Parents buy this toy online as a present for a child of three to eight, from pictures and a short film. It is a two-legged mechanical dinosaur robot. Switched on, it walks, bites, wags its tail, roars and lights its head. Switched off, its arms can be posed. The child will hold a leg while it walks, push fingers into its mouth and carry it by the tail.

It arrives ready to walk, in a parcel that will be dropped. A toy that falls over, strips its drive or arrives cracked comes straight back, and so does one that seems dead because a cell went in the wrong way round. It is used indoors on smooth hard floors. Fresh cells must be easy for an adult to fit and out of a child's reach.

The maker is a toy moulder. Its tools can carry one side slide at most, and assembly is by hand.

| Target or limit | Value |
|---|---|
| Yearly volume | 100,000 |
| Size, standing | at most 420 long, 170 wide, 235 mm high |
| Mass with cells | at most 520 g |
| Supply | household AA cells, 4.5 V |
| Power while walking | 1.4 W |
| Running time on one set | 3 h |
| Walking speed, fresh cells | at least 30 mm/s |
| Pull or push on any part a child can grip | 67 N, nothing breaks off |
| Drops on a hard floor | four from 0.9 m |
| Leg, jaw or tail held while it runs | no damage |
| Cell cover | opens only with a tool |
| Reversed cell | makes no contact |

## Design

**Two legs that may not tip**

The first question is how a two-legged toy walks without falling. To step properly it must stand on one foot, with that foot under the centre of mass. Within 170 mm of width, feet that reach the midline are 85 mm wide each and touch. I could interlock the soles, but then they catch on each other. Riding each leg on its crank is no better: with a 4 mm throw one foot hangs 8 mm higher than the other, and the body rocks over at each half turn.

So it shuffles. Each leg swings on a fixed hip post, and a crank pin works in a slot 25 mm below the hip. Both feet stay down. Each foot has two rollers that turn forward only, so the foot moving back grips and the other rolls. The centre of mass must stay between the rollers, from 27.5 mm ahead of the hips to 14 behind; that isn't worked out yet. A link parallel to the leg, 74 mm between its pins like the leg itself, keeps the sole level.

A 4 mm throw at 25 mm swings the leg asin(4/25) = 9.2 degrees each way. The ankle is 74 mm below the hip, so a foot strokes 2 × 74 × 0.16 = 23.7 mm and the toy gains 47.4 mm a turn. The ten-tooth ratchets may give back 36 degrees before they catch, which is 3.8 mm on a 12 mm tyre. The worst turn is then 47.4 - 2 × 3.8 = 39.8 mm. For 30 mm/s I need about 45 rpm.

**One motor for legs, jaw and tail**

A second motor for jaw and tail would need its own reduction and would draw on the same 1.4 W. I use one 130-size brushed motor, at about 7,000 rpm under load. Spur pairs of 2.5 to 1 alone would take six stages. A single-start worm on 24 teeth, then 10 to 24 and 12 to 30, gives 24 × 2.4 × 2.5 = 144 to 1 and 48.6 rpm. The worm also turns the drive across the body, so the motor can lie lengthwise. The wheel's teeth are straight, so its mould opens straight; the contact is small, but so is the load.

The motor's 0.5 mN m gives 0.5 × 144 × 0.35 = 25 mN m at the crank, taking 35% efficiency. With rolling drag at 0.2 of the load on the moving foot, walking needs 0.45 N × 2 × 11.8 mm = 11 mN m. While they move freely, jaw and tail add 3.5 N × 3 mm = 10.5 at most, as a spring gives above that.

An eccentric of 3 mm throw on the same shaft moves a yoke, and the yoke carries a flat push rod from mouth to rump. Its front pin works 11.6 mm from the jaw's axis and opens the jaw through 29 degrees. Its rear pin swings the tail 10 degrees each way. The rod is guided in the neck and on a standoff 100 mm behind, so it cannot cock much. The tail has a second, loose hinge, so its tip sways without a drive. The tip is shaped to run level, as a straight tail would meet the floor.

**When a child holds on**

Stalled, the motor's 2.7 mN m would put 2.7 × 144 × 0.35 = 136 mN m on the crank. The output gear therefore runs free on its sleeve and drives a dog with 35 degree ramps under an 8 N spring. Without friction it lifts at 8 × tan 35° × 4.4 mm = 25 mN m; with greased faces and prongs I expect about 52. At 52 the last pair carries 52/7.5 = 6.9 N, about 14 MPa at the root of a 3.2 mm wide tooth of module 0.5. The dog ratchets long before a tooth strips.

Jaw and tail need a softer limit. A spring between yoke and rod gives at 3.5 N, which is 3.5 × 11.6/67 = 0.6 N at the chin. Over the full 6 mm stroke it rises to 6.2 N, so a finger trapped there feels about 1 N and the toy walks on.

The toes give the worst leverage. With 67 N on them, 51 mm ahead of the ankle, the level link carries 67 × 51/11 = 310 N at the end of its swing. Its pillar on the hip plate is 10 mm thick and cored. Bending over the 11.4 mm outside the ribs gives about 37 MPa, close to what ABS bears. That is why ribs tie the posts to a rim on the plate.

**Shells, gears and wire**

At 100,000 a year every shaped plastic piece is injection moulded, with walls near 1.6 mm. The skin is ABS for toughness and easy solvent welding; the canopy and eyes are tinted polycarbonate, since light must pass and a drop may land on the head. Only the jaw, foot and worm need a slide.

I part the torso into belly and back. Left and right halves would run a seam through grille and battery hatch, and the chassis would have to be held while they close. A belly shell is a tray that everything is laid in. Head, legs and tail tip are parted upright.

In the gear train, acetal meshes with nylon: nylon worm on acetal wheel, and so on to the dog. The rollers are acetal and their pawls nylon, with TPE tyres for grip. The crankshaft is 3 mm hexagon steel bar. A flat at each end, on opposite sides, lets the cranks go on only opposed, so nobody can time the legs wrongly.

Three AA cells lie across the belly. A ledge before each plus contact lets the pip through and stops a flat end 0.5 mm short. The hatch closes with a captive screw.

The motor, speaker, slide switch, pins, clips, O-rings and screws are bought. The main board has four sockets of different kinds, so no plug fits another's place. The leads of motor, speaker and lamps run under hooks on the gear case, the lamp pair also passes the neck, and no wire enters a limb. An O-ring at each shoulder is there to hold the arm where the child puts it; its grip is to be tested.

**Putting it together and getting back in**

The belly shell takes contacts, grille with speaker, slider and board. The gear case is closed on its own, with yoke, rod, hip plates and cranks, and laid in. The arms follow, then the back shell. The head closes round the neck, with the jaw between its cheeks. The tail closes round its pegs. The right leg goes on before the left, because both feet are pinned from the left. On each foot the sole closes last, over rollers and pawls. Most of the toy reopens with one screwdriver, but welded toes and domes do not come off, and the leg domes hide nothing that needs service.

**Against the brief**

- Volume: no tool has more than one slide; cavities and assembly hours for 100,000 a year are to be worked out. The 42 screws are my main labour burden, not costed.
- Size: met, 371 × 153 × 212 mm against 420 × 170 × 235.
- Mass: about 460 g by estimate; to be weighed.
- Supply: met, three AA cells of 1.5 V in series.
- Power: 0.3 A × 4.5 V = 1.35 W expected, barely under the 1.4 allowed; the shares of sound and lamps must be added up, then tested.
- Running time: 3 h takes 0.9 Ah, against about 2 Ah in an alkaline cell; to be tested with sound and lamps.
- Speed: 38 mm/s, or 32 with the worst ratchet loss, against 30. That rests on 7,000 rpm, so the motor's loaded speed must be worked out; slip to be tested.
- 67 N: met on paper at the chin for the stop fins; the jaw's 5 mm pivot pegs are still to be worked out. Pulled open, stop fins 3.2 mm thick would yield near 60 N. The jaw's are 4 mm thick, which gives 60 × 4/3.2 = 75 N but may leave a deeper sink mark under the jaw. The link pillar at 37 MPa has almost no margin, so the hip plates need a stronger plastic. The hip post shares its bending with the leg's face in a way I can't settle on paper; alone it would see about 87 MPa, so this must be calculated with finite elements before release. A peg of the first tail hinge sees about 200 N: 22 MPa if the ear bears at mid-length, 41 if only at the tip. The second hinge's pegs take 260 N, but are shorter and come out about the same. All these, and the arms, toes and domes, are to be tested.
- Drops: to be tested, canopy and tail first. The parcel's packing isn't designed yet.
- Held limbs: clutch and spring cover them on paper; slip torque to be tested, as it depends on grease.
- Cell cover: met, by its captive screw. Ease of changing cells is to be tried.
- Reversed cell: clear by 0.5 mm with the contact against its wall, but only by 0.2 if it floats forward in its slot; to be tested with several makes of cell.

The toes clear the floor by only 1 mm, so carpet stops it. I accept that for a low, solid foot on the floors the brief names.

design.py (build123d, millimetres) builds the pieces and their assembly, and ends with product, the parts list, where each made piece names the folder of its shop programs. Its other words: bodies: what moves as one, the first standing still; joins: how the copies of a body hold; joints: a tree, each at 0 in the pose drawn; holds_by: the pair that keeps a setting, or hand, or load; flexible: thin and springy; stops: copies that meet at the end of a range; loops: pins that close a linkage; couples: gears, screws, belts and cables; followers: pushed along until they touch; rolls: how it runs on the floor; cables: drawn only; order: each copy with the way it comes from, and how far; show: about six seconds of the product at work; slack: loose by nature, but captive; along: threaded on before the wire is fixed; yearly: how many are made in a year; spec: the ratings, loads, sizes and flows of such a product; turn: leaves its place by turning; drives: what moves each axis. Part 1 of 4:

FILE: design.py
"""Walking mechanical T. rex toy with light and sound. It faces -y; its left is +x."""

import functools
import math

from build123d import *


# Mouldings
WALL = 1.6
DRAFT = 0.015  # mm a mm, on pads and side walls
PIN_DRAFT = 0.01  # on bosses and ribs and in wells
TAPER = 1  # degrees, on small pieces
GAP = 0.15  # between pieces that only meet
PLAY = 0.3  # on the diameter of a moulded pivot
GRIP = 0.03  # acetal hubs on the hexagon bar: 1% of strain; the flats carry the torque, clips and legs the thrust
PIN_GRIP = 0.03  # on round steel pins, which are also knurled, grooved or shut in
GLUE = 0.08  # play of a solvent-welded peg
RIB = 1.2

# Screw bosses for 2.6 tapping screws
SCREW_D, SCREW_L, WASHER_SCREW_L, WASHER_D = 2.6, 10, 6, 8
PILOT, CLEAR, POST_D, WELL_D, WELL_BOSS = 2, 3, 5.4, 5.6, 8.4
WELL_FLOOR, SOCKET = 1.8, 0.8

# Main axes. The torso leans; its own frame has y toward the tail, and its shells part at z = 0.
HIP_Z = 95
LEAN = 30
CRANK_DROP = 25  # from the hips down to the crankshaft
CRANK_THROW = 4
SHOULDER_Y = -48.5  # along the torso
ARM_UP, ARM_DOWN = 45, 35
JAW_AT = (-76, 150)
JAW_OPEN = 35  # slope of the jaw's rim
TAIL_Y = 82  # along the torso
TAIL_LINK = 30  # from the tail's first hinge to its second
ANKLE_Z = 21
FOOT_X = 56.5
LINK_AT = (-12, -5)  # the level link's pins, from hip and ankle

# Torso: y, half width; then for belly and back the height of the side, the corner of the bevel (x, height) and the crown
TORSO = [(-73, 23, 5, 13, 13, 14.5, 22, 15, 31, 33),
         (-70, 27.5, 7, 16, 20, 22.5, 21, 17, 33, 35.5),
         (-64, 32.5, 9, 21, 26.5, 29, 17, 19, 34, 37),
         (-56, 35.5, 12, 24, 32.5, 35, 15, 20, 35, 38.5),
         (-46, 35.7, 16, 26, 40, 42.8, 15, 20, 36, 39.5),
         (-37, 35.7, 22, 27, 46.8, 49.7, 15, 20, 36, 40),
         (-30, 36.2, 26, 31, 49.7, 52.6, 14, 20, 36, 40),
         (-17, 44.5, 28, 36, 49.4, 53, 14, 22, 36, 40),
         (0, 44.8, 29, 38, 49.2, 53, 14, 22, 36, 40),
         (15, 44.8, 29, 38.5, 49, 52.8, 14, 22, 35, 39),
         (32, 44.5, 27, 35, 41.5, 46, 13, 22, 32, 36),
         (50, 40.5, 20, 31, 32, 38, 12, 23, 27.5, 32.5),
         (68, 34.5, 14, 27.5, 23.5, 30, 12, 25, 22.5, 28.5),
         (76, 32, 11, 26, 19.5, 26.2, 11, 26, 19.5, 26),
         (82, 30.8, 10.5, 24.6, 17.6, 24.6, 10.5, 24.6, 17.6, 24.6),
         (89, 27, 9, 20.5, 15, 22.3, 9, 20.5, 15, 22.3)]
NECK_Y, RUMP_Y = -72, 87  # the torso's ends
COLLAR_W, COLLAR_Z, COLLAR_L, COLLAR_LIP = 41.6, (-2, 28), 4.2, 2.5  # the neck that the head clamps
TORSO_SCREWS = [(27, -58, 8), (-27, -58, 8), (-29, 42, 6), (25, 62, 4), (-26, 64, 3)]  # x, y and where the bosses meet
SPINES = [(-44, 39), (-19, 39.5), (6, 39), (31, 35.5), (54, 31)]  # y and root of the back's plates
SPINE = [(-9, -4), (-6, 1.5, 1), (5, 7, 1.5), (9, -4)]
BIB_AT, BIB_L, BIB_SPREAD = (10.6, -66.5), 16, 10  # the lines from the throat to the grille
CHEST_DENT, DENT_DEPTH = [(28.7, -49, -29.5), (26.2, -39.6, -26)], 0.4  # the V beside the grille: x of its foot, y, z of its roof
CHEST_CREASE = [(26.2, -38.4, -44.2), (29.6, -33.6, -43.6), (32.6, -28, -44.8), (35, -21.6, -46.8)]  # from its point down past the hatch
GROOVE_W, GROOVE_DEPTH = 0.6, 0.3
TAIL_PEG, EAR_D, TIP_PLAY = 5.6, 11, 0.5  # the tip hangs loose, so that it sways
PEG_CORE, RUMP_SHOULDER, ROOT_SHOULDER = 2.2, 7.1, 8
RUMP_RIB, ROOT_RIB = [(64, 30), (64, 26), (80, 17.5), (85, 17), (85, 30)], [(18, 22), (18, 10), (33, 9.5), (33, 22)]  # under the pegs
RUMP_PEG_Z, ROOT_EAR_Z, ROOT_PEG_Z, TIP_EAR_Z = (21.5, 27.8), (24.2, 28), (13.5, 18), (15.3, 19.7)

# Grille and speaker
GRILLE_AT = (-51.6, -36.8)  # middle of its seat
GRILLE_TILT = 38  # from the belly's floor
GRILLE_D, GRILLE_FACE_D, GRILLE_H, VANE_FIELD, GRILLE_HUB = 40, 35, 2.4, 28.6, 9
VANES, VANE_W = 20, 0.9
VANE = [(4.2, 0), (9.5, -4), (14.6, -24)]  # radius and angle of three points on a vane
VENT = [(8.4, 7), (10.8, 0.6), (13, -7.6)]  # the slit beside it
HOOK_X, HOOK_T, HOOK_W, HOOK_L, HOOK_BARB = 14.8, 1.1, 6.4, 10, 1.1
HOOK_WINDOW = (1.9, 8.4)
SPEAKER_HOLE = [(0, -17.4), (5, -17), (12.5, -12.5), (16.2, -5), (16.2, 5), (12.5, 12.5), (5, 17), (0, 17.4)]
SPEAKER_SEAT = -1.6

# Battery bay for three AA cells (IEC R6: 14.5 across at most, 49.2 to 50.5 long)
CELL_D, CELL_L, CELL_PITCH, CELL_Y, CELL_Z = 14.3, 50.3, 14.7, -6.2, -41.3
BAY_W, BAY_L, BAY_FLOOR, BAY_END = 53.2, 44.4, -34, 28.5
PIP_ROOM = 6  # a plus pole's pip of 5.5 passes the ledge; a minus end stops on it, 0.5 short of the contact
TIP_RAMP = (-11, -25, 2.8)  # from, to and depth: the rear cell, pressed down here, tips its other end out
MARK_W, MARK_L, MARK_X, MARK_CELL = 1, 5, (-7, 20), [(-2, -3), (13, -3), (13, -1.2), (14.5, -1.2), (14.5, 1.2), (13, 1.2), (13, 3), (-2, 3)]  # polarity, IEC 62115
CONTACT_T, CONTACT_W, CONTACT_H, CONTACT_SLOT, CONTACT_BARB = 0.5, 12.6, 13.8, 0.7, 0.25
BARB_AT, DIMPLE_D, DIMPLE_H = 11.4, 2.2, 0.9  # a dimple is the plus contact, or centres the spring
CELL_SPRING_D, CELL_SPRING_WIRE, CELL_SPRING_FREE, CELL_SPRING_COILS = 5, 0.45, 8.8, 4  # 3.2 to 4.7 N; it may be pressed solid
TAB_W, TAB_L, TAB_HOLE, TAB_X = 2.8, 8.5, 1.2, -2  # for a push-on receptacle, DIN 46244, 2.8 x 0.5
HATCH = [(0, -31.2), (30, -30.6, 1), (30, 18.5, 1), (8.5, 18.5, 0.5), (5, 28.2, 4)]
HATCH_BACKING = [(17, -47.8), (30, -42), (30, -56), (17, -56)]  # closes the belly behind the hatch's tab
HATCH_SCREW_Y, HATCH_SEAT, HATCH_HOLE = 23.2, -46.3, 2.3
TONGUE_X, HATCH_TONGUE_W, HATCH_TONGUE_L, HATCH_TONGUE_Z = 14, 8, 1.9, (-47.3, -46)

# Switch and main board
SWITCH_AT, SWITCH_TRAVEL = (20.3, 40.3), 4
SWITCH_PAD, SWITCH_PAD_Z = (8.5, 33, 35, 45.6), -40.5
KNOB, KNOB_Z, SLIDER_L, SLIDER_W = 4, -45.5, 14, 6.8
SWITCH_BODY, SWITCH_LEVER, SWITCH_PITCH = (12.7, 6.9, 8), (4, 3, 4), 4.7
BOARD, BOARD_T, BOARD_Z = (-14.5, 29, 29, 55), 1.2, -25.4
BOARD_SCREWS, BOARD_PROPS = [(-10.5, 41.5), (8, 41.5)], [(20, 31), (18, 53)]
# x, y and pitch of the two-way sockets: JST XH, PH and ZH, and Molex PicoBlade, so that no plug fits another's
SOCKETS = {"cells": (23, 51, 2.5), "motor": (13, 51, 2), "speaker": (-9.5, 51, 1.5), "lamps": (-1, 51, 1.25)}
SOCKET_H, LAMP_SOCKET = 7, (5, -5)

# Gearing, module 0.5, 144 to 1
MODULE, BACKLASH, PRESSURE, SHIFT, TIP_CHANGE = 0.5, 0.08, 20, 0.3, 0.05
WORM_WHEEL, FIRST_PINION, MIDDLE_WHEEL, SECOND_PINION, OUTPUT_WHEEL = 24, 10, 24, 12, 30
WORM_PLAY, MIDDLE_ANGLE = 0.1, 135  # the spur gears get their play from their bores
DEDENDUM, OUTPUT_CLOSER = 1.4, 0.08  # the last pair stands close: pushed apart through all its play, it keeps a contact ratio of 1.2
WORM_D, WORM_L = 6, 9.4
GEAR_X = (-1.75, 1.75, 2.4, 5.6, 6.3, 9.5, 9.9)  # the faces of the wheels, from the right
GEAR_PIN, GEAR_PIN_X, GEAR_PIN_L, GEAR_BORE, GEAR_BOSS, GEAR_SLEEVE = 2, -7, 20, 2.12, 4.8, 3.6
HEX, SHAFT_L, SHAFT_CHAMFER = 3, 86, 0.5
SHAFT_FLAT, SHAFT_FLAT_L = 1.1, 5  # one corner is cut off at each end, on opposite sides, so that the cranks go on only opposed
CLIP_D, CLIP_GROOVE, CLIP_T, CLIP_GAP = 6, 2.3, 0.6, 1.9  # E-clips, DIN 6799, take the clutch spring's thrust
DOGS, DOG_D, DOG_H, DOG_RAMP, DOG_X = 5, 11.4, 1, 35, (9.6, 12.3, 17)
PRONG_D, PRONG_L, PRONG_ANGLE = (8.3, 11.1), 6.5, 86  # dog and collar drive each other by two prongs each
SPRING_D, SPRING_WIRE, SPRING_L, SPRING_FREE, SPRING_COILS = 7.6, 0.7, 8, 13, 4  # 8 N, on greased dogs
SEAT_D, JOURNAL_D, HUB_D = 5.4, 7, 5.8
COLLAR_X = (21.8, 26)
ECCENTRIC_D, ECCENTRIC_X, ECCENTRIC_THROW, ECCENTRIC_BORE_X = 14, (-14.8, -12), 3, 1
ECCENTRIC_POCKET, ECCENTRIC_POCKET_Y = 4, 6
CRANK_D, CRANK_X, CRANK_PIN = 14.4, (33, 42, 45, 51), 5.2

# Gear case, hip plates, yoke and push rod
CASE = [(-38.9, 7, 2), (-10, 7, 3), (3, 1.8, 4), (32, -1, 4.5), (32, -11, 4.5), (23.2, -15, 3), (23.2, -32.1, 9), (2, -32.1, 6), (-38.9, -24.5, 3)]
CASE_X = (-9, 10.2)  # its inner faces
CASE_SCREWS, CASE_TIES = [(9, -3.4), (-33.6, -20), (-2.5, -26.2)], (3.4, -3.4, -3.4)
CLUTCH_CUP_D, CLUTCH_CUP_X = 12.8, 22.2
MOTOR_Y, CRADLES = -12, (-29.5, -16)
STANDOFFS = [(-11, -23), (27, -6)]
CLEATS, CLEAT_L, CLEAT_GAP = [(-24, 7), (20, 0.3)], 8, 1.4  # hold the leads on the case's top
PLATE = [(-16.5, 8.5, 3), (-16.5, -28.5, 4), (1, -28.5, 1), (5, -32.2, 3), (22.5, -32.2, 9), (23, -20, 2), (32.5, -12, 3), (32.5, 8.5, 3)]
PLATE_RIM = [(-13.5, 0), (-13, -15, 4), (5.5, -31.9, 9), (22.4, -31.9, 9.5), (23.2, 0), (14, 7, 3), (-9, 7, 3)]
PLATE_X, RIM_X, PLATE_RIBS = 40.2, 45.4, (-15.2, 28)
HIP_POST, HIP_POST_X, LINK_POST, LINK_POST_X, LINK_PILLAR = 6.8, 55, 6.4, (53.8, 59.2), 10
ROD_X, ROD_T, ROD_PIN, JAW_PIN_L, TAIL_PIN_L = -17, 3.2, 2.8, 6, 11
ROD = [(-96.6, 17.9, 3), (-63, 17.9, 6), (-26, -6, 6), (-22, -29, 3), (23.5, -29, 4), (25, -13, 3), (38, -12.5, 4), (44, -3.5, 4),
       (98, -3.5, 1), (98, 3, 2), (-20, 3, 10), (-60, 24.5, 10), (-96.6, 24.5, 3)]
ROD_STROKE = 10.4  # its slots outlast the stops of jaw and tail
ROD_GUIDE, ROD_GUIDE_T, ROD_GUIDE_PLAY = (-75.8, -70.6), 2.4, 0.25  # in the neck, 100 ahead of the rear standoff, which is its other guide
YOKE = [(-27, -0.5, 3), (-27, -11, 3), (-21.5, -16, 2), (-21.5, -29, 3), (5.35, -29, 1), (5.35, -10.8, 2), (19.65, -10.8, 2), (19.65, -29, 1), (24, -29, 1), (25.5, -13, 3), (36, -12, 3), (36, -0.5, 3)]
SAVER_AT, SAVER_D, SAVER_WIRE, SAVER_L, SAVER_FREE, SAVER_COILS = (-3, -6.5), 5, 0.5, 18, 25.5, 13  # the rod gives at 3.5 N when jaw or tail is forced
SAVER_SINK, FINGER_L, FINGER_W, FINGER_H, FINGER_RAMP = 1, 3, 2, 4.2, 0.7  # the spring's axis lies in the yoke; two fingers of the rod reach past its ends
JAW_LEVER, JAW_PIN_BACK, TAIL_SLOT_Y, TAIL_PIN_Y = 11.6, 1.2, 13, 13.2  # the pin stands back, so that the slot leans least with the jaw wide

# Head, about the jaw's axis
HEAD_PLAN = [(-4, -68.4), (14.3, -68, 2), (26, -40, 3), (27.7, -28, 1), (35.6, -14, 2), (37.3, 0, 10), (36, 22, 6), (24, 42), (-4, 42.5)]
HEAD_SIDE = [(-72, -20), (-72, 12), (-55, 18, 14), (-38, 33.6, 4), (-13, 33.7, 3), (-4, 35.8, 3), (28, 36, 5), (39.9, 27, 4), (9.7, -25.3, 1.9), (-20, -32)]
HEAD_BEVELS = [((28, -28, 33), (0.55, -0.22, 0.82)), ((31, 0, -12.5), (0.9, 0, -0.43))]
BROW = [((25.5, -28, 33), (0.85, -0.39, 0.34)), ((35.3, 0, 35.6), (0.94, 0, 0.35)), ((31.4, 0, 46), (0.57, 0, 0.82)), ((20, 0, 49), (0.03, 0, 1)),
        ((24, -33, 33), (0.05, -0.6, 0.8)), ((20, 22, 48), (0.1, 0.6, 0.8)), ((20, 35, 34), (0.05, 1, 0.3)), ((33, 18, 34), (0.85, 0.5, 0.25)),
        ((35.6, 0, 30), (1, 0.03, 0)), ((0, 0, 26), (0.03, 0, -1)), ((-4, 0, 0), (-1, 0, 0))]  # a point and the normal of each facet
MOUTH = [(-75, -2.4), (-54, -2), (-50, -4), (-47, -4), (-43, 3), (-40.5, 3), (-39, 0), (-34, 0), (-29, 5.5), (-19, 7.3),
         (-15.5, 3.6), (-8, 3.6), (-8, -8), (9, -8), (10.5, -13.5), (0, -33), (-75, -40)]
LIP_LINE = [(-72, 0.8), (-66, 1), (-40, 8.3), (-28, 10.4), (-14, 13.5), (6, 18)]
PALATE = [(-70, -0.4), (-50.5, 0), (-43.2, 4.9), (-28, 8), (-12, 10)]
JAW_BOSS_D, JAW_BOSS_X, JAW_DOME = 25, (33.7, 39.8), (17, 2)
JAW_PEG, JAW_PEG_X, JAW_PAD = 5, 37.5, (30.2, 32, -4.6, 3.6)  # a pad backs each peg
HEAD_SCREWS = [(-50.5, 8.2, 3), (-34, 24, 7), (22, 23.5, 13)]  # y, z and where the bosses meet
NOSE = [((0, -62, 12), (0, -1, 0.33)), ((0, -51.5, 38), (0, -0.6, 0.8)), ((0, -44, 42.5), (0, -0.27, 1)), ((13, -62, 13), (0.86, -0.46, 0.16)),
        ((20, -34, 41), (0.62, -0.3, 0.72)), ((23.6, -26, 33), (1, -0.05, 0.1)), ((0, -12, 30), (0, 1, 0.3)), ((0, 0, -6), (0, 0, -1))]
NOSE_PANEL = [(-65, 7), (-55.5, 38.3, 6), (-45, 43.3, 12), (-36, 44.5), (-36, 7)]
NOSE_PANEL_W = (13.4, 10)  # half widths at its foot and its top
NOSTRIL, NOSTRIL_AT, NOSTRIL_LEAN = [(-4.6, -1), (4.6, -1), (4.2, 7.4, 4), (-4.2, 7.4, 4)], (13.5, 13.6), 4  # an arch that rises out of each flank of the nose
CREST = [((0, -31, 46.5), (0, -0.58, 0.81)), ((0, 0, 62), (0, 0.02, 1)), ((14, -31, 46.5), (0.7, -0.44, 0.56)), ((15, 0, 61.8), (0.75, 0, 0.66)),
         ((21.2, 0, 55.4), (0.83, 0, 0.55)), ((26.8, 0, 47), (1, 0, 0.03)), ((23.5, -28, 37), (0.98, -0.18, 0.03)), ((0, -34, 38), (0, -1, 0.1)),
         ((0, 12, 61), (0, 0.6, 0.8)), ((0, 27, 45), (0, 1, 0.15)), ((24, 14, 47), (0.78, 0.6, 0.15)), ((0, 0, 20), (0, 0, -1))]
CANOPY_BASE = [(-75, 8), (-55, 13.8), (-36, 29.4), (45, 29.6)]
EYE = [(-1.5, 0.8, 0.8), (14.5, 0.8, 2), (16, 6, 4), (12.5, 12, 1.2)]  # on the brow's first facet
EYE_H, EYE_RIM, EYE_PLUG = 2.2, 1.4, 1.2  # the lens plugs a window in the brow, and laps its rim
LAMP_BOARD, LAMP_BOARD_T, LAMP_BOARD_Z = (-24.5, 24.5, -21.5, 0.5), 1, 35.2  # level with the eyes
LAMP_RIBS, LAMP_RIB_Z, LAMP_LAP = (-11, -3.5), (32.8, 38.6), 2.5
EYE_LAMP = (22.6, -17.5)  # it shines sideways, 5 from the lens
CANOPY_NOTCH, CANOPY_RIBS = (-22.2, 1.2, 39.2), (-24.5, 4)  # under the brow, it passes the board and the eyes' light

# Jaw, about its axis
JAW_PLAN = [(0, -67.5, 40), (15, -66, 3), (20.7, -54, 4), (23.7, -28, 2), (33, -12, 2), (33, 4.5, 2)]
JAW_KEEL = [((0, -67, -1.2), (0, -0.17, -1)), ((0, 0, -11), (0, 0.02, -1))]
JAW_RIM = [(-72, 6), (-63, 6), (-56, 8.6), (-53, 8.6), (-51, 5.5), (-33, 5.5), (-29, 8), (-11, 5.6), (-7, 3.4), (8, 3.4), (8, 14), (-72, 14)]
JAW_FIN, JAW_FIN_X, JAW_FIN_T = [(0, -9.5), (3, -9.5), (14.6, 0), (14.4, 10.4, 2), (9.2, 14, 1.5), (3.6, 3.4), (0, 3.2)], -13, 4
JAW_RIB, JAW_RIB_T = [(6.2, 8.2), (-4.4, 2.4, 10), (-24, 1), (-52, -3), (-52, -14), (3.6, -14), (3.6, 0), (6.2, 2)], 2.2  # carries each fin on along the floor
JAW_STOP = [(-14, 9.4), (-2.35, 11.3), (-3.6, 14.7), (-14, 10.2)]  # in each cheek; a fin meets it when the jaw is pulled open
SCOOP_Y, SCOOP_W, SCOOP_L, SCOOP_END = -21, 21.4, 42, -5  # middle, half width, half length and rear edge
SCOOP_Z, DECK_Z, DECK_T = (1.6, 7.2), 3.6, 1.3  # floor and rim
TONGUE_PEGS, TONGUE_PEG, TONGUE_PEG_Z = [(7.5, -15), (-7.5, -15), (0, -34)], 2.4, (-4.4, -0.8)

# Arms, about the shoulder
ARM_X, ARM_WALL = 36.2, 1.5
SHOULDER = [(ARM_X, 15), (44.5, 14.8), (50, 12)]  # x and radius
UPPER_ARM = [(-4, -3), (-27, -12), (-25, -26.5), (0, -11)]
CUFF = [(-21, -10.5, 1), (-34, -13.5, 1), (-36.5, -17, 1), (-34.5, -30, 1), (-20, -28, 1)]
CLAW = [(-29, -16.5), (-44, -17, 1), (-48, -26.5, 2), (-44.5, -36, 1), (-39.5, -38.3, 1), (-37, -28.5, 1), (-29, -26)]
UPPER_ARM_X, CUFF_X, CLAW_X = 46.5, 51, 47.3
ARM_SCREW = (-28, -20.5, 40.6)
ARM_HUB, ARM_HUB_X, RING_CORD, RING_SEAT, RING_X = 6, 32.2, 1.5, 8.55, 34.8  # for an O-ring 6 x 1.5
STOP_D, STOP_R, STOP_L = 4.4, 11, 2.6
DOME_D, DOME_H, DOME_EDGE, DOME_PEG, DOME_SOCKET = 21, 3.5, 0.7, 4.5, 8.2

# Legs, about the hip
LEG_X, LEG_SEAM = 46, 57
THIGH = [(-20.5, 12.5, 21), (28, 12.5, 22), (23, -32, 10), (-2, -48, 4), (-31, -35, 2)]
KNEE = [(-22, -17, 2), (-33, -32.5, 2), (-22, -57.5, 4), (-2, -59.5, 2), (8, -40, 3), (-2, -19, 3)]
SHANK = [(-6.5, -38, 2), (-6.5, -80.5, 6), (5, -80.5, 6), (9.5, -68, 3), (24, -63, 12), (24, -42, 11)]
THIGH_X, KNEE_X, SHANK_X, LEG_EDGE = 65.5, 70, 67, 61.5
THIGH_BEVEL, KNEE_BEVEL, SHANK_BEVEL = [9] * 5, [7, 6, 9, 9, 9, 9], [1.5] * 6  # widths, edge by edge
HOCK_AT, HOCK_RING, HOCK_RING_X = (9.5, -52.5), (22.6, 19.2), 44.6
LEG_SCREWS = [(13, -12), (-20.6, -35.5), (0.8, -63)]
LINK_W, LINK_DEPTH, LINK_EYES, LINK_HOLE = 9.4, 6.4, (10.4, 7.6), (15.6, 11.4)
LINK_NOTCH = (-17, -6.9, -63, -54)
ANKLE_PIN, FOOT_PIN_L, PIN_PAD = 3, 28, 6  # a plain pin, ISO 2338, shut in between a blind seat and a lug of the sole

# Feet, about the floor under the ankle
FOOT = [((20, 0, 2), (1, 0, 0.03)), ((0, -40, 2), (0, -1, 0.03)), ((0, 29, 2), (0, 1, 0.06)), ((0, 0, 30), (0, 0, 1)),
        ((9, 0, 30), (0.42, 0, 1)), ((0, -39, 25.7), (0, -0.2, 1)), ((8, -39, 25.7), (0.3, -0.25, 1)), ((19, -20, 24), (1, -0.08, 0.75)),
        ((0, 27, 21), (0, 1, 0.8)), ((19.5, 23, 2), (1, 0.8, 0.08)), ((0, 0, -4), (0, 0, -1))]
FOOT_Z, SOLE_Z = 2, (3.2, 4.8)
FOOT_WELL, FOOT_RIB_X = (-11, 11, -19, 24), (11.4, 13)
SIDE_TOE = [(1.3, -36.2), (1.6, -44), (7.5, -48.5), (14.3, -44), (16, -36.2)]  # z and y
MID_TOE = [(1, -36.2), (1.2, -45.5), (8, -51), (14.5, -47.5), (20, -44.5), (22.7, -36.2)]
TOES_W, MID_TOE_W, TOE_WALL = 34.8, 13, 1.4
TOE_TAB_L, TOE_TAB_Z = 10, (SOLE_Z[1] + 0.1, 14.5)  # two tabs, solvent-welded to the foot's side walls
SOLE_SCREWS, SOLE_CUP, SOLE_CUP_Z = [(14.2, -6), (-14.2, -6)], (5.3, 7.4), 5.6  # the heads lie sunk in cups
SOLE_RIB_H = 4.8  # two ribs run from the cups past both rollers and carry the pawls' thrust to the screws
ROLLERS, ROLLER_D, ROLLER_HUB, ROLLER_W, ROLLER_END, TYRE_W, AXLE, AXLE_L = (-27.5, 14), 12, 7.6, 21.8, 5, 12, 2, 26
RATCHET, RATCHET_TEETH, RATCHET_X, RATCHET_AT = (3.7, 4.8), 10, (6.2, 10), 58
PAWL_Y, PAWL_HUB, PAWL_X, PAWL_W = 9, 2.8, 6.8, 2.8
PAWL = [(-6.9, 3.15), (-4, 2.3), (-1.1, -0.6), (3.3, -0.4), (3.3, 0.7), (0.9, 1.4), (-6.6, 9.4), (-8.5, 9.4), (-8.5, 7.1), (-6.05, 5.9), (-6.05, 4.5)]
PAWL_WEIGHT = [(-13.6, 6.2, 0.6), (-9, 6.9, 3), (-6.2, 6.7, 0.6), (-6.2, 9.9, 1), (-13.6, 9.5, 1)]  # a bar over the tyre, 10 ahead of the pivot
PAWL_LIFT = 14  # until its tail meets the sole, so that it cannot fall over

# Tail: rows as for the torso; the tip's rows run level, are parted upright and end in the height of their middle
TAIL_ROOT = [(-2, 36.2, 13, 30, 21.5, 28.8), (9, 35.5, 12.5, 29.3, 20.8, 27.2), (17, 30.5, 10.5, 24.5, 17.2, 22.6), (23, 23.5, 8, 18.5, 12.5, 17.6),
             (30, 22, 7, 17, 11.5, 15.6), (37, 19.5, 6, 15, 10, 13.8)]
ROOT_END, ROOT_SCREW, ROOT_PINS, ROOT_RIBS, ROOT_RIB_T = 35, (0, 17, 0), [(21, 13), (-6, 27)], (-22.5, -11.5, -5), 2
TAIL_TIP = [(-14, 21.6, 6, 15, 23, 27, 7.6), (0, 20.4, 6, 14.5, 22.5, 26.5, 1.2), (12, 17.5, 5.5, 12.5, 20.5, 24.5, -2), (30, 15, 5, 10, 16.5, 20, -3.5),
            (60, 12, 4, 7.5, 12.5, 15, -1), (90, 9, 3.5, 5.5, 9, 10.5, 9), (115, 6.5, 2.8, 4, 5.5, 6.5, 23), (130, 4.4, 2.2, 3, 4.2, 4.8, 34)]
TIP_ROOM_END, TIP_SCREWS, TIP_RINGS = 126.5, [(17, 3, 3), (9, -12, 3), (84, 6.5, -1.5)], (42, 66, 98)  # a screw beside each ear
TIP_SPINES = [(34, 11), (62, 11.5), (88, 17.5)]

# Bought units
MOTOR_D, MOTOR_FLATS, MOTOR_L, MOTOR_CAP, MOTOR_TABS = 20.1, 15.1, 25, 5, 3  # 130 size
MOTOR_SHAFT, MOTOR_SHAFT_L, MOTOR_BOSS, MOTOR_BOSS_H = 2, 9, 6.1, 1.6
MOTOR_TAIL_D, MOTOR_TAIL_H = 10, 2.3  # the end cap's bearing boss
SPEAKER_D, SPEAKER_H, SPEAKER_RIM, SPEAKER_RIM_H, SPEAKER_TRAY, SPEAKER_FLOOR, SPEAKER_CUP, SPEAKER_VENT = 28, 5, 2, 0.6, 2.6, 22, 13.5, 2.2
HATCH_SCREW_D, HATCH_SCREW_L, HATCH_WAIST, HATCH_THREAD_L = 2.5, 8, 1.8, 3  # M2.5, captive
INSERT_D, INSERT_L = 3.5, 4


SIDE = Plane.YZ  # sketches in y and z, pulled along x
CUT, KEEP = Mode.SUBTRACT, Mode.INTERSECT
HANDS = (1, -1)  # left and right


def sin(angle):
    return math.sin(math.radians(angle))


def cos(angle):
    return math.cos(math.radians(angle))


def polar(radius, angle, about=(0, 0)):
    return about[0] + radius * cos(angle), about[1] + radius * sin(angle)


def spun(point, angle):
    return point[0] * cos(angle) - point[1] * sin(angle), point[0] * sin(angle) + point[1] * cos(angle)


def jaw_turn(shift):
    """How far the jaw opens, with the push rod so far behind the middle of its stroke."""
    return math.degrees(math.atan2(-shift - JAW_PIN_BACK, JAW_LEVER))


def tail_turn(shift):
    return math.degrees(math.asin(TAIL_SLOT_Y / math.hypot(ROD_X, TAIL_PIN_Y + shift)) - math.atan2(TAIL_PIN_Y + shift, -ROD_X))


# Places that follow from the sizes; (y, z) in the torso's frame unless named otherwise
CRANK_AT = spun((0, -CRANK_DROP), LEAN)
LINK_POST_AT = spun(LINK_AT, LEAN)
MIDDLE_AT = polar(MODULE * (SECOND_PINION + OUTPUT_WHEEL) / 2 - OUTPUT_CLOSER, MIDDLE_ANGLE, CRANK_AT)
WHEEL_AT = (MIDDLE_AT[0] - MODULE * (FIRST_PINION + MIDDLE_WHEEL) / 2, MIDDLE_AT[1])
MOTOR_Z = WHEEL_AT[1] + (MODULE * WORM_WHEEL + WORM_D) / 2 + WORM_PLAY
WORM_Y = MOTOR_Y + MOTOR_BOSS_H + 0.5
LEAD = math.pi * MODULE
JAW_AXIS = spun((JAW_AT[0], JAW_AT[1] - HIP_Z), LEAN)
CRANK_ANGLE = 90 + LEAN
ROD_SHIFT = ECCENTRIC_THROW * cos(CRANK_ANGLE)
JAW_SLOT_ANGLE = 90 - LEAN - JAW_OPEN + jaw_turn(ROD_SHIFT)  # in the jaw's frame
TAIL_SWING = tail_turn(ROD_SHIFT)
LEG_L = HIP_Z - ANKLE_Z
ARM_SWING = (ARM_UP + ARM_DOWN) / 2
STOP_AT = polar(STOP_R, ARM_UP - ARM_SWING - LEAN)  # about the shoulder
HATCH_Y = HATCH[0][1]
CELL_ROWS = [CELL_Y + k * CELL_PITCH for k in (-1, 0, 1)]
CELL_HANDS = [(-1) ** k for k in range(len(CELL_ROWS))]  # the side of each cell's plus pole
PLUS_X = BAY_END - CONTACT_T - DIMPLE_H
CELL_SPRING_L = PLUS_X + BAY_END - CONTACT_T - CELL_L
BRIDGES = [(hand, CELL_Y - hand * CELL_PITCH / 2) for hand in HANDS]  # side and y of the contacts
TERMINALS = [(hand, CELL_Y + hand * CELL_PITCH) for hand in HANDS]
TABS = [(hand * (BAY_END - CONTACT_T / 2), y + hand * TAB_X) for hand, y in TERMINALS]
INSERT_Z = HATCH_SEAT + HATCH_SCREW_L + 0.4  # its top
YOKE_X = ROD_X + ROD_T + 0.2
SAVER_X = YOKE_X - ROD_T / 2 + SAVER_SINK
SLIDER_Z = SWITCH_PAD_Z + WALL + 0.1
PLATE_BACK = PLATE_X - WALL
SPRING_SEAT = DOG_X[1] + SPRING_L
CLIPS = [(-1, -ECCENTRIC_X[0]), (1, COLLAR_X[1])]  # side and x of the faces that bear on them
CLIP_SLOT = CLIP_T + 0.05
STANDOFF_X = -ROD_X + ROD_T / 2 + 0.2 + SOCKET  # where the hip plates seat on the case
JAW_PIN_AT = (JAW_AXIS[0] + JAW_PIN_BACK, JAW_AXIS[1] + JAW_LEVER)
FOOT_PINS = [(0, ANKLE_Z), (LINK_AT[0], ANKLE_Z + LINK_AT[1])]

TORSO_AT = Pos(0, 0, HIP_Z) * Rot(-LEAN, 0, 0)
HEAD_AT = Pos(0, *JAW_AT)
GRILLE_SEAT = Plane(Pos(0, *GRILLE_AT) * Rot(180 - GRILLE_TILT, 0, 0))
EYE_FACET = Plane(BROW[0][0], x_dir=(-BROW[0][1][1], BROW[0][1][0], 0), z_dir=BROW[0][1])
NOSE_FLANK = Plane(NOSE[3][0], x_dir=(-NOSE[3][1][1], NOSE[3][1][0], 0), z_dir=NOSE[3][1])
TORSO_IN_HEAD = Plane(HEAD_AT.inverse() * TORSO_AT * SIDE.location)
MOTOR_AXIS = Plane((0, 0, MOTOR_Z), x_dir=(1, 0, 0), z_dir=(0, 1, 0))
TIP_HINGE = Plane(Rot(-LEAN, 0, 0))


# Shapes that the pieces are built from
def inset(corners, by):
    """Corners (a, b, radius) with each edge moved inward: by is one size, or one for each edge."""
    points = [Vector(*c[:2]) for c in corners]
    hand = math.copysign(1, sum(p.cross(q).Z for p, q in zip(points, points[1:] + points[:1])))
    by = by if isinstance(by, list) else [by] * len(points)
    moved = []
    for k, corner in enumerate(corners):
        a, b = (points[k] - points[k - 1]).normalized(), (points[(k + 1) % len(points)] - points[k]).normalized()
        turn = a.cross(b).Z * hand
        spot = points[k] + (b * by[k - 1] - a * by[k]) / turn
        radius = max(corner[2] - math.copysign(1, turn) * min(by[k - 1], by[k]), 0.2) if corner[2:] and corner[2] else 0
        moved.append((spot.X, spot.Y, radius))
    return moved


def outline(corners, by=0):
    """A closed line through corners, each rounded by its radius."""
    corners = inset(corners, by)
    points, bends = [Vector(*c[:2]) for c in corners], []
    for k, spot in enumerate(points):
        a, b = (points[k - 1] - spot).normalized(), (points[(k + 1) % len(points)] - spot).normalized()
        half, radius = a.get_angle(b) / 2, corners[k][2]
        reach = radius * cos(half) / sin(half)
        bends.append((spot + a * reach, spot + (a + b).normalized() * (radius / sin(half) - radius), spot + b * reach))
    edges = []
    for k, bend in enumerate(bends):
        if corners[k][2]:
            edges.append(Edge.make_three_point_arc(*bend))
        edges.append(Edge.make_line(bend[2], bends[(k + 1) % len(bends)][0]))
    return Wire(edges)


def slab(corners, levels, plane=Plane.XY):
    """An outline lofted straight through levels (height, inset): drafted walls and bevels."""
    return Solid.make_loft([plane.offset(high) * outline(corners, by) for high, by in levels], ruled=True)


def pad(corners, root, tip, plane=Plane.XY, by=0):
    """An outline drawn from its root to its tip, with draft."""
    return slab(corners, [(root, by), (tip, by + abs(tip - root) * DRAFT)], plane)


def box(a0, a1, b0, b1, radius=0):
    return [(a0, b0, radius), (a1, b0, radius), (a1, b1, radius), (a0, b1, radius)]


def about(at, long, wide, radius=0):
    return box(at[0] - long / 2, at[0] + long / 2, at[1] - wide / 2, at[1] + wide / 2, radius)


def strip(line, wide):
    """A band along a line that runs left to right."""
    return [(a, b - wide / 2) for a, b in line] + [(a, b + wide / 2) for a, b in line[::-1]]


def hexagon(flats, at=(0, 0)):
    return [polar(flats / 2 / cos(30), 60 * k, at) for k in range(6)]


def prism(corners, start, end, plane=Plane.XY, by=0):
    return Solid.extrude(Face(plane.offset(start) * outline(corners, by)), plane.z_dir * (end - start))


def rib(corners, tip, root, plane=Plane.XY, by=0):
    """An outline at its tip, which widens toward its root."""
    return slab(corners, [(tip, by), (root, by - abs(root - tip) * PIN_DRAFT)], plane)


def both_sides(half):
    return half + [(-c[0], *c[1:]) for c in half[::-1] if c[0]]


def turned(steps, at=(0, 0), plane=Plane.XY):
    """A round solid through steps (height, diameter), standing at a place on the plane."""
    points = [(0, 0, steps[0][0]), *((d / 2, 0, high) for high, d in steps if d), (0, 0, steps[-1][0])]
    return (plane.location * Pos(*at)) * Solid.revolve(Face(Wire.make_polygon(points)), 360, Axis.Z)


def half_section(steps):
    """The sketch of a round feature about x, through steps (x, diameter)."""
    with BuildSketch() as section:
        Polygon((steps[0][0], 0), *((x, d / 2) for x, d in steps), (steps[-1][0], 0), align=None)
    return section.sketch


def peg(d, tip, root, at=(0, 0), plane=Plane.XY, draft=PIN_DRAFT):
    """A boss or core pin, d across at its tip and wider toward its root."""
    return turned([(tip, d), (root, d + 2 * draft * abs(root - tip))], at, plane)


def pin(d, start, end, at=(0, 0), plane=Plane.XY):
    return turned([(start, d), (end, d)], at, plane)


def pilot(mouth, end, at=(0, 0), plane=Plane.XY):
    """The hole that a tapping screw cuts its thread in, narrowing with the core pin's draft."""
    return peg(PILOT + 0.1, mouth, end, at, plane, -PIN_DRAFT)


def well_boss(at, joint, mouth, plane=Plane.XY):
    """The boss round a screw well, with a socket for the other half's post."""
    way = math.copysign(1, mouth - joint)
    return peg(WELL_BOSS, joint - way * SOCKET, mouth, at, plane).cut(pin(POST_D + 2 * GAP, joint, joint - way * 2, at, plane)).solid()


def well(at, joint, mouth, plane=Plane.XY, hole=CLEAR):
    """The room for a screw and its driver."""
    way = math.copysign(1, mouth - joint)
    seat = joint + way * WELL_FLOOR
    return turned([(joint - way * 0.5, hole), (seat, hole), (seat, WELL_D), (mouth, WELL_D + 2 * PIN_DRAFT * abs(mouth - seat))], at, plane)


def post(at, joint, root, plane=Plane.XY):
    """The post that a tapping screw bites in, cored down to the wall."""
    return peg(POST_D, joint, root, at, plane).cut(pilot(joint, root, at, plane)).solid()


def cap(d, high, base, plane=Plane.XY):
    """A spherical cap on a flat base."""
    radius = (d * d / 4 + high * high) / (2 * high)
    arc = Edge.make_three_point_arc((d / 2, 0, 0), (d / 4, 0, high - radius + math.sqrt(radius * radius - d * d / 16)), (0, 0, high))
    face = Face(Wire([Edge.make_line((0, 0, 0), (d / 2, 0, 0)), arc, Edge.make_line((0, 0, high), (0, 0, 0))]))
    return plane.offset(base).location * Solid.revolve(face, 360, Axis.Z)


def behind(point, normal, by=0):
    """All that lies behind a plane, moved inward by a size."""
    plane = Plane(point, z_dir=normal).offset(-by)
    return Solid.extrude(Face.make_rect(900, 900, plane), plane.z_dir * -450)


def faceted(facets, by=0, edge=0):
    """The solid inside all facets (point, normal), moved inward by a size, its edges rounded."""
    radius = max(edge - by, 0)
    solid = Solid.make_box(400, 400, 400, Plane((-200, -200, -200)))
    for point, normal in facets:
        solid = solid.split(Plane(point, z_dir=normal).offset(-by - radius), Keep.BOTTOM)
    return solid.offset_3d([], radius, kind=Kind.ARC) if radius else solid


def mirrored(facets):
    return facets + [((-p[0], *p[1:]), (-n[0], *n[1:])) for p, n in facets if n[0]]


def evenly(rows, count):
    """Rows at even steps, on curves that pass through the given ones and never overshoot them."""
    steps = [math.hypot(b[0] - a[0], max(abs(q - p) for p, q in zip(a[1:], b[1:]))) for a, b in zip(rows, rows[1:])]
    rates = [[(q - p) / h for p, q in zip(a, b)] for a, b, h in zip(rows, rows[1:], steps)]
    slopes = [rates[0], *([2 * p * q / (p + q) if p * q > 0 else 0 for p, q in zip(a, b)] for a, b in zip(rates, rates[1:])), rates[-1]]
    out = []
    for i in range(count):
        s, k = i * sum(steps) / (count - 1), 0
        while k < len(steps) - 1 and s > steps[k]:
            s, k = s - steps[k], k + 1
        t, h = s / steps[k], steps[k]
        out.append([(1 + 2 * t) * (1 - t) ** 2 * a + t * (1 - t) ** 2 * h * p + t * t * (3 - 2 * t) * b + t * t * (t - 1) * h * q
                    for a, b, p, q in zip(rows[k], rows[k + 1], slopes[k], slopes[k + 1])])
    return out


def skin(rows, by, across, up):
    """A smooth half body along y through rows (y, half width, side, bevel x, bevel height, crown, shift), moved inward by a size. It reaches past its parting."""
    lean, past, soft = 0.035, 3, (0.42, 0.16, 0.6, 0.16, 0.42)
    sections = []
    for y, wide, side, bevel_x, bevel, crown, *shift in rows:
        half = [(wide + lean * past, -past), (wide - lean * side, side), (bevel_x, bevel), (0, crown)]
        sections.append([Vector(a + sum(shift), b) for a, b in both_sides(half)])
    wires = []
    for k, section in enumerate(sections):
        before, after = max(k - 1, 0), min(k + 1, len(rows) - 1)
        walls = []
        for i in range(6):
            way = (section[i + 1] - section[i]).normalized()
            drift = (sections[after][i] + sections[after][i + 1] - sections[before][i] - sections[before][i + 1]) / 2
            walls.append(by * math.hypot(1, way.cross(drift).Z / (rows[after][0] - rows[before][0])))
        p = [Vector(across) * a + Vector(up) * b + Vector(0, rows[k][0], 0) for a, b, _ in inset([(c.X, c.Y) for c in section], walls + [-by])]
        edges, last = [], p[0]
        for i, share in enumerate(soft, 1):
            start, end = p[i] + (p[i - 1] - p[i]) * share, p[i] + (p[i + 1] - p[i]) * share
            edges += [Edge.make_line(last, start), Edge.make_bezier(start, p[i], end)]
            last = end
        wires.append(Wire(edges + [Edge.make_line(last, p[6]), Edge.make_line(p[6], p[0])]))
    return Solid.make_loft(wires)


def joined(*solids):
    return Compound(solids[0].fuse(*solids[1:]).solids())


def common(*solids):
    return functools.reduce(lambda a, b: Compound(a.intersect(b).solids()), solids)


def less(solid, *cuts):
    return Compound(solid.cut(*cuts).solids())


def within(body, side, *features):
    """Bosses and ribs, trimmed where they would break out of a body on that side of its parting."""
    return less(joined(*features), less(side, body))


def flip(shape):
    return shape.mirror(Plane.YZ)


# The skin: each link's outer body, and with a wall the room inside it
@functools.cache
def torso_body(up, by=0):
    rows = [row[:2] + (row[6:] if up > 0 else row[2:6]) for row in evenly(TORSO, 30)]
    return common(skin(rows, by, (1, 0, 0), (0, 0, up)), behind((0, NECK_Y, 0), (0, -1, up * PIN_DRAFT), by))


@functools.cache
def head_body(by=0):
    lower = common(prism(HEAD_PLAN, -40, 60, by=by), pad(HEAD_SIDE, -5, 45, SIDE, by), *(behind(*bevel, by) for bevel in HEAD_BEVELS))
    return joined(lower, faceted(BROW, by, 1))


@functools.cache
def canopy_body(by=0):
    foot, top = NOSE_PANEL_W
    panel = common(prism(NOSE_PANEL, -20, 20, SIDE, by), prism([(-foot, 5), (foot, 5), (top, 48), (-top, 48)], 20, 80, Plane.XZ, by))
    return joined(faceted(mirrored(NOSE), by, 6), faceted(mirrored(CREST), by, 1.8), panel)


@functools.cache
def jaw_body(by=0):
    plan = slab(both_sides(JAW_PLAN), [(-14, by + 5), (0, by), (12, by - 0.2 if by else 0.2)])
    return common(plan, *(behind(*keel, by) for keel in JAW_KEEL))


@functools.cache
def arm_body(by=0):
    (x0, r0), (x1, r1), (x2, r2) = SHOULDER
    root = x0 - by
    drum = turned([(root, 2 * (r0 - by)), (x1 - by / 3, 2 * (r1 - by)), (x2 - by, 2 * r2 - 1.2 * by)], plane=SIDE)
    cuff = slab(CUFF, [(root, by), (CUFF_X - 3.5 - by / 2, by + 0.2), (CUFF_X - by, by / 2 + 3)], SIDE)
    return joined(drum, pad(UPPER_ARM, root, UPPER_ARM_X - by, SIDE, by), cuff, pad(CLAW, root, CLAW_X - by, SIDE, by))


@functools.cache
def leg_body(outer, by=0):
    if not outer:
        levels = [(LEG_SEAM + by, by), (LEG_X + 1 + by / 2, by + 0.2), (LEG_X + by, by * 0.6 + 1.2)]
        return joined(*(slab(corners, levels, SIDE) for corners in (THIGH, KNEE, SHANK)))
    bevels = ((THIGH, LEG_EDGE, THIGH_X, THIGH_BEVEL), (KNEE, LEG_EDGE + 0.5, KNEE_X, KNEE_BEVEL), (SHANK, SHANK_X - 1.5, SHANK_X, SHANK_BEVEL))
    return joined(*(slab(corners, [(LEG_SEAM - by, by), (edge - by * 0.6, by + 0.15), (top - by, [wide + by * 0.4 for wide in widths])], SIDE)
                    for corners, edge, top, widths in bevels))


@functools.cache
def foot_body(by=0):
    return faceted(mirrored(FOOT), by, 1.2)


@functools.cache
def toes_body(by=0):
    def toe(profile, wide):
        walls = [by] * (len(profile) - 1) + [-by]
        shape = prism([(y, z) for z, y in profile], -wide, wide, SIDE, walls)
        return common(shape, pad(box(by - wide / 2, wide / 2 - by, -20, 40), 35, 60, Plane.XZ))
    return joined(toe(SIDE_TOE, TOES_W), toe(MID_TOE, MID_TOE_W))


@functools.cache
def root_body(up, by=0):
    return skin(evenly(TAIL_ROOT, 15), by, (1, 0, 0), (0, 0, up))


@functools.cache
def tip_body(by=0):
    rows = evenly(TAIL_TIP, 14)
    end = (TIP_ROOM_END + 4 * (WALL - by)) if by else TAIL_TIP[-1][0] - 0.5
    return common(skin(rows, by, (0, 0, 1), (1, 0, 0)), behind((0, end, 0), (0.05 if by else 0.2, 1, 0)))


def half_space(up):
    return behind((0, 0, 0), (0, 0, -up))


LEFT_HALF = behind((0, 0, 0), (-1, 0, 0))


def other_hand(make):
    left = make()
    with BuildPart() as right:
        add(left)
        mirror(about=Plane.YZ, mode=Mode.REPLACE)
    return right.part


# Torso
def rump_cut(up):
    return behind((0, RUMP_Y, 0), (0, -1, -up * 0.06))


def hip_notches():
    return [prism(PLATE_RIM, hand * 36, hand * 50, SIDE, -GAP) for hand in HANDS]


def shoulder_notches():
    """The O-ring's seat, the hub's bearing and the notch in which the arm's stop peg swings."""
    end, reach = STOP_R * sin(ARM_SWING) + STOP_D / 2, 40
    near, far = SHOULDER_Y + STOP_R * cos(ARM_SWING) - STOP_D / 2 - 0.4, SHOULDER_Y + STOP_R + STOP_D / 2 + 0.4
    stop = [(near - 0.2, 0), (near, -end), (far - 1.8, -end), (far + 0.4, 0), (far - 1.8, end), (near, end)]
    seat = [(28, ARM_HUB + PLAY), (RING_X - 0.9, ARM_HUB + PLAY), (RING_X - 0.9, RING_SEAT), (reach, RING_SEAT)]
    left = [turned(seat, (SHOULDER_Y, 0), SIDE), prism(stop, 31, reach, SIDE)]
    return left + [flip(notch) for notch in left]


def shoulder_ribs(up):
    left = rib(box(ARM_HUB_X + 0.2, 37, SHOULDER_Y - 5.6, SHOULDER_Y + 5.6), 0, up * 40)
    return [left, flip(left)]


def collar(up):
    """This shell's share of the neck, with the lip that the head hooks behind."""
    high, tip, half = COLLAR_Z[up > 0], NECK_Y - COLLAR_L, COLLAR_W / 2
    lean = abs(high) * DRAFT
    lip = [(high - up, [lean, lean, 0, lean]), (high + up * COLLAR_LIP, [lean + 0.1, lean + 0.1, 0.1, lean + 0.1])]
    return [pad(box(-half, half, tip, NECK_Y + 1.2), 0, high), slab(box(-half, half, tip, tip + 1.7), lip)]


def rod_guide(up):
    """The push rod slides on a post of the belly and under a pad of the back."""
    low, high = ROD[0][1] - ROD_GUIDE_PLAY, ROD[-1][1] + ROD_GUIDE_PLAY
    if up > 0:
        return rib(box(WALL / 2 - COLLAR_W / 2, ROD_X + ROD_GUIDE_T / 2, *ROD_GUIDE), high, COLLAR_Z[1] - WALL / 2)
    return slab(box(ROD_X - ROD_GUIDE_T / 2, ROD_X + ROD_GUIDE_T / 2, *ROD_GUIDE), [(0, 0), (low, 0.2)])


def neck_passage():
    return pad(box(WALL - COLLAR_W / 2, COLLAR_W / 2 - WALL, NECK_Y - COLLAR_L - 0.5, NECK_Y + 5), -1, COLLAR_Z[1] - WALL, by=-0.1)


def grille_dish(by=0):
    return turned([(-by, GRILLE_D + 0.3), (6, GRILLE_D + 14 + 4 * by)], plane=GRILLE_SEAT)


def speaker_hole():
    middle = GRILLE_AT[0] + WALL / 2 * sin(GRILLE_TILT)
    return prism([(x, middle + y * cos(GRILLE_TILT)) for x, y in both_sides(SPEAKER_HOLE)], -60, -5)


def hook_catches():
    x = SPEAKER_HOLE[3][0] + 0.2
    y = GRILLE_AT[0] + HOOK_L * sin(GRILLE_TILT)
    left = common(rib(box(x, x + WALL, y - 4, y + 3), -24, -45), behind(GRILLE_SEAT.from_local_coords((0, 0, 0.1 - HOOK_L)), -GRILLE_SEAT.z_dir))
    return [left, flip(left)]


def tongue_strip(hand, start, end):
    """A rectangle as wide as one of the hatch's tongues, measured from the hatch's front edge."""
    return box(hand * TONGUE_X - HATCH_TONGUE_W / 2, hand * TONGUE_X + HATCH_TONGUE_W / 2, HATCH_Y + start, HATCH_Y + end)


def tip_ramp(by=0):
    (start, end, deep), y = TIP_RAMP, CELL_ROWS[-1]
    side = [(start, BAY_FLOOR + by), (end - by, BAY_FLOOR + deep + by), (end - by - 0.1, BAY_FLOOR - 0.1), (start, BAY_FLOOR - 0.1)]
    return common(prism(side, -y - CELL_D, CELL_D - y, Plane.XZ), pad(about((0, y), 2 * BAY_W, CELL_D - 2 + 2 * by), BAY_FLOOR - 1, BAY_FLOOR + 6))


def polarity_marks():
    """A cell's outline between its signs, sunk in the floor of each row."""
    minus, plus = MARK_X
    shapes = [MARK_CELL, about((minus, 0), MARK_L, MARK_W), about((plus, 0), MARK_L, MARK_W), about((plus, 0), MARK_W, MARK_L)]
    return [prism([(hand * c[0], y + c[1]) for c in shape], BAY_FLOOR - 1, BAY_FLOOR + GROOVE_DEPTH) for hand, y in zip(CELL_HANDS, CELL_ROWS) for shape in shapes]

def pip_keys():
    """A ledge in front of each plus contact."""
    back = BAY_END - CONTACT_SLOT - 0.1
    return [rib(box(hand * BAY_W / 2, hand * back, y - PIP_ROOM / 2, y + PIP_ROOM / 2), CELL_Z + PIP_ROOM / 2, BAY_FLOOR + 0.5) for hand, y in zip(CELL_HANDS, CELL_ROWS)]


def bay_room(by=0):
    """The cells' pocket, with a T-slot for each contact in its end walls and the passages of the hatch's tongues."""
    floor, mouth = BAY_FLOOR + by, -56
    rooms = [rib(about((0, CELL_Y), BAY_W, BAY_L, 1), floor, mouth, by=-by), tip_ramp(by)]
    for (hand, y), wide in [*((spot, CONTACT_W + CELL_PITCH) for spot in BRIDGES), *((spot, CONTACT_W) for spot in TERMINALS)]:
        slot = about((hand * (BAY_END - CONTACT_SLOT / 2), y), CONTACT_SLOT, wide + 0.1)
        rooms.append(rib(about((hand * (BAY_END - 1.9), y), 3, wide - 3), floor, mouth, by=-by))
        rooms.append(slab(slot, [(floor, -by), (mouth, [-by, -by - 0.22, -by, -by - 0.22])]))
    rooms += [rib(tongue_strip(hand, 0.25, 5), HATCH_TONGUE_Z[1] + 0.6 + by, mouth, by=-0.3 - by) for hand in HANDS]
    return joined(*rooms, peg(WELL_BOSS + 2 * by, HATCH_SEAT + 1.3 + by, mouth, (0, HATCH_SCREW_Y)))


def tongue_pockets():
    return [rib(tongue_strip(hand, -HATCH_TONGUE_L, 0.2), HATCH_TONGUE_Z[0] - 0.2, -40, by=-0.4) for hand in HANDS]


def hatch_recess(by=0):
    return less(rib(both_sides(HATCH), -43.5, -56, by=-0.25 - by), torso_body(-1, WALL + 0.3 + by))


def switch_housing(by=0):
    return rib(box(*SWITCH_PAD, 2), SWITCH_PAD_Z + by, -22 + by, by=by)


def tail_peg(up, root, ear, tip, y, shoulder):
    """The cored pin of a tail hinge, with the shoulder that the next section's ear rides on."""
    steps = [(root, shoulder + 0.1), (ear - GAP, shoulder), (ear - GAP, TAIL_PEG + 0.1), (tip - 0.3, TAIL_PEG), (tip, TAIL_PEG - 0.6)]
    return less(turned([(up * high, d) for high, d in steps], (0, y)), peg(PEG_CORE, up * (ear - 0.6), up * (tip + 1), (0, y)))


def peg_rib(up, side):
    """Ties a tail peg to the shell."""
    return common(prism([(y, up * z) for y, z in side], -2, 2, SIDE), rib(about((0, 50), WALL, 100), up * 8, up * 32))


def flank_reliefs(rows, deep):
    """A shallow step in each flank, whose foot runs out along the mould's pull."""
    front, rear = rows[0][1], rows[-1][1]
    plan = prism([(x, y) for x, y, _ in rows] + [(45, rear), (45, front)], -56, 0)
    left = common(plan, prism([(y, z) for _, y, z in rows] + [(rear, -55), (front, -55)], 0, 44, SIDE))
    return less(joined(left, flip(left)), torso_body(-1, deep))


def make_belly_shell():
    below, walls = half_space(-1), (2 * (BAY_END + RIB + 0.3), BAY_L + 2 * WALL)
    with BuildPart() as belly:
        add(common(torso_body(-1), below))
        add(less(switch_housing(), torso_body(-1, WALL / 2)))
        add([torso_body(-1, WALL), switch_housing(WALL)], mode=CUT)
        add(rump_cut(-1), mode=CUT)
        add(turned([(0, GRILLE_D), (-WALL / 2, GRILLE_D + 2), (-WALL, GRILLE_D)], plane=GRILLE_SEAT))  # the grille's seat
        add([grille_dish(), speaker_hole()], mode=CUT)
        add(within(torso_body(-1, WALL / 2), below,
                   slab(about((0, CELL_Y), *walls, 2), [(BAY_FLOOR + 1.5, 0), (-44, -0.3), (-46.5, -2.6), (-56, -2.8)]), tip_ramp(1.5),  # battery bay
                   turned([(INSERT_Z, 7), (HATCH_SEAT + 3.4, 7.2), (HATCH_SEAT + 2.9, 11.2), (-56, 11.5)], (0, HATCH_SCREW_Y)),  # boss of the hatch's insert
                   *(peg(6.4, -42.2, -56, (hand * (HATCH[1][0] - 1.2), HATCH[1][1] + 1.2)) for hand in HANDS),  # behind the hatch's front corners
                   common(prism(HATCH_BACKING, -12, 12, SIDE), rib([(-10.5, 17), (10.5, 17), (6, 30), (-6, 30)], -40, -56)),
                   *(rib(about((hand * TONGUE_X, HATCH_Y - 2), HATCH_TONGUE_W + 3, 4), HATCH_TONGUE_Z[0] + 0.5, -56) for hand in HANDS),
                   *(well_boss((x, y), joint, -55) for x, y, joint in TORSO_SCREWS),
                   *(post(at, BOARD_Z, -50) for at in BOARD_SCREWS), *(peg(2.4, BOARD_Z, -50, at) for at in BOARD_PROPS),
                   *(rib(box(hand * (PLATE_X + 0.4), hand * 46, y - 0.5, y + 0.5), -2, -45) for hand in HANDS for y in PLATE_RIBS),  # locate the hip plates
                   *shoulder_ribs(-1), *hook_catches(), peg_rib(-1, RUMP_RIB)))
        add([*collar(-1), rod_guide(-1)])
        add(tail_peg(-1, RUMP_PEG_Z[0], ROOT_EAR_Z[0], RUMP_PEG_Z[1], TAIL_Y, RUMP_SHOULDER))
        add(hatch_recess(), mode=CUT)
        add([bay_room(), *tongue_pockets()], mode=CUT)
        add(polarity_marks(), mode=CUT)
        add(pip_keys())
        add([*(well((x, y), joint, -55) for x, y, joint in TORSO_SCREWS), *hip_notches(), *shoulder_notches()], mode=CUT)
        with Locations((0, HATCH_SCREW_Y, INSERT_Z)):  # for an M2.5 heat-set insert
            CounterBoreHole(CLEAR / 2, INSERT_D / 2, INSERT_L, 2 * INSERT_L)
        with Locations([(*at, BAY_FLOOR + 1) for at in TABS]):
            Box(CONTACT_T + 0.5, TAB_W + 0.6, 3, mode=CUT)  # the contacts' tabs pass the bay's floor
        with Locations((*SWITCH_AT, SWITCH_PAD_Z)):
            Box(KNOB + SWITCH_TRAVEL + 1.4, KNOB + 0.9, 2 * WALL + 0.2, mode=CUT)
        line = Pos(*BIB_AT) * Rot(0, 0, -BIB_SPREAD) * prism(about((0, 0), GROOVE_W, BIB_L), -34, -3)
        add(less(joined(line, flip(line)), torso_body(-1, GROOVE_DEPTH), grille_dish(0.5), speaker_hole()), mode=CUT)
        add(flank_reliefs(CHEST_DENT, DENT_DEPTH), mode=CUT)
        add(flank_reliefs(CHEST_CREASE, GROOVE_DEPTH), mode=CUT)
    return belly.part


def spine(y, root, thick):
    """One of the plates along the back."""
    return common(prism([(y + c[0], root + c[1], *c[2:]) for c in SPINE], -3, 3, SIDE), pad(about((0, y), thick, 30), root - 5, root + 9))


def make_back_shell():
    above = half_space(1)
    with BuildPart() as back:
        add(common(torso_body(1), above))
        add([spine(y, root, 2.4) for y, root in SPINES])
        add(collar(1))
        add([torso_body(1, WALL), neck_passage(), rump_cut(1)], mode=CUT)
        add(within(torso_body(1, WALL / 2), above, *(post((x, y), joint, 45) for x, y, joint in TORSO_SCREWS), *shoulder_ribs(1), peg_rib(1, RUMP_RIB)))
        add(rod_guide(1))
        add(tail_peg(1, RUMP_PEG_Z[0], ROOT_EAR_Z[0], RUMP_PEG_Z[1], TAIL_Y, RUMP_SHOULDER))
        add([*hip_notches(), *shoulder_notches()], mode=CUT)
    return back.part


def make_hatch():
    plan, (low, high) = prism(both_sides(HATCH), -56, -44), HATCH_TONGUE_Z
    with BuildPart() as hatch:
        add(common(torso_body(-1), plan))
        add(torso_body(-1, WALL), mode=CUT)
        add(within(torso_body(-1, WALL / 2), half_space(-1), peg(WELL_BOSS - 0.6, HATCH_SEAT + 1.3, -54, (0, HATCH_SCREW_Y)),
                   *(common(plan, prism(tongue_strip(hand, -1, HATCH_TONGUE_L), low, -54)) for hand in HANDS)))
        add([pad(tongue_strip(hand, -HATCH_TONGUE_L, HATCH_TONGUE_L), low, high) for hand in HANDS])  # tongues hook over the belly's wall
        add(well((0, HATCH_SCREW_Y), HATCH_SEAT + WELL_FLOOR, -56, hole=HATCH_HOLE), mode=CUT)  # keeps the screw by its waist
    return hatch.part


def curved_bar(points, wide):
    """A bar along the arc through three polar points."""
    arc = Edge.make_three_point_arc(*(polar(*point) for point in points))
    one, other = ([arc @ t + (arc % t).cross(Vector(0, 0, hand)) * wide / 2 for t in (0, 0.5, 1)] for hand in HANDS)
    return Face(Wire([Edge.make_three_point_arc(*one), Edge.make_line(one[2], other[2]), Edge.make_three_point_arc(*other[::-1]), Edge.make_line(other[0], one[0])]))


def hook_windows():
    """The slots in the grille's rim, through which the mould forms the barbs."""
    x = HOOK_X + HOOK_T
    left = slab(box(x, x + HOOK_WINDOW[0], -HOOK_WINDOW[1] / 2, HOOK_WINDOW[1] / 2), [(GRILLE_H + 1, [0, 0, 0, -0.12]), (-HOOK_L, [0.6, 0.6, 0.6, 0])])
    return [left, flip(left)]
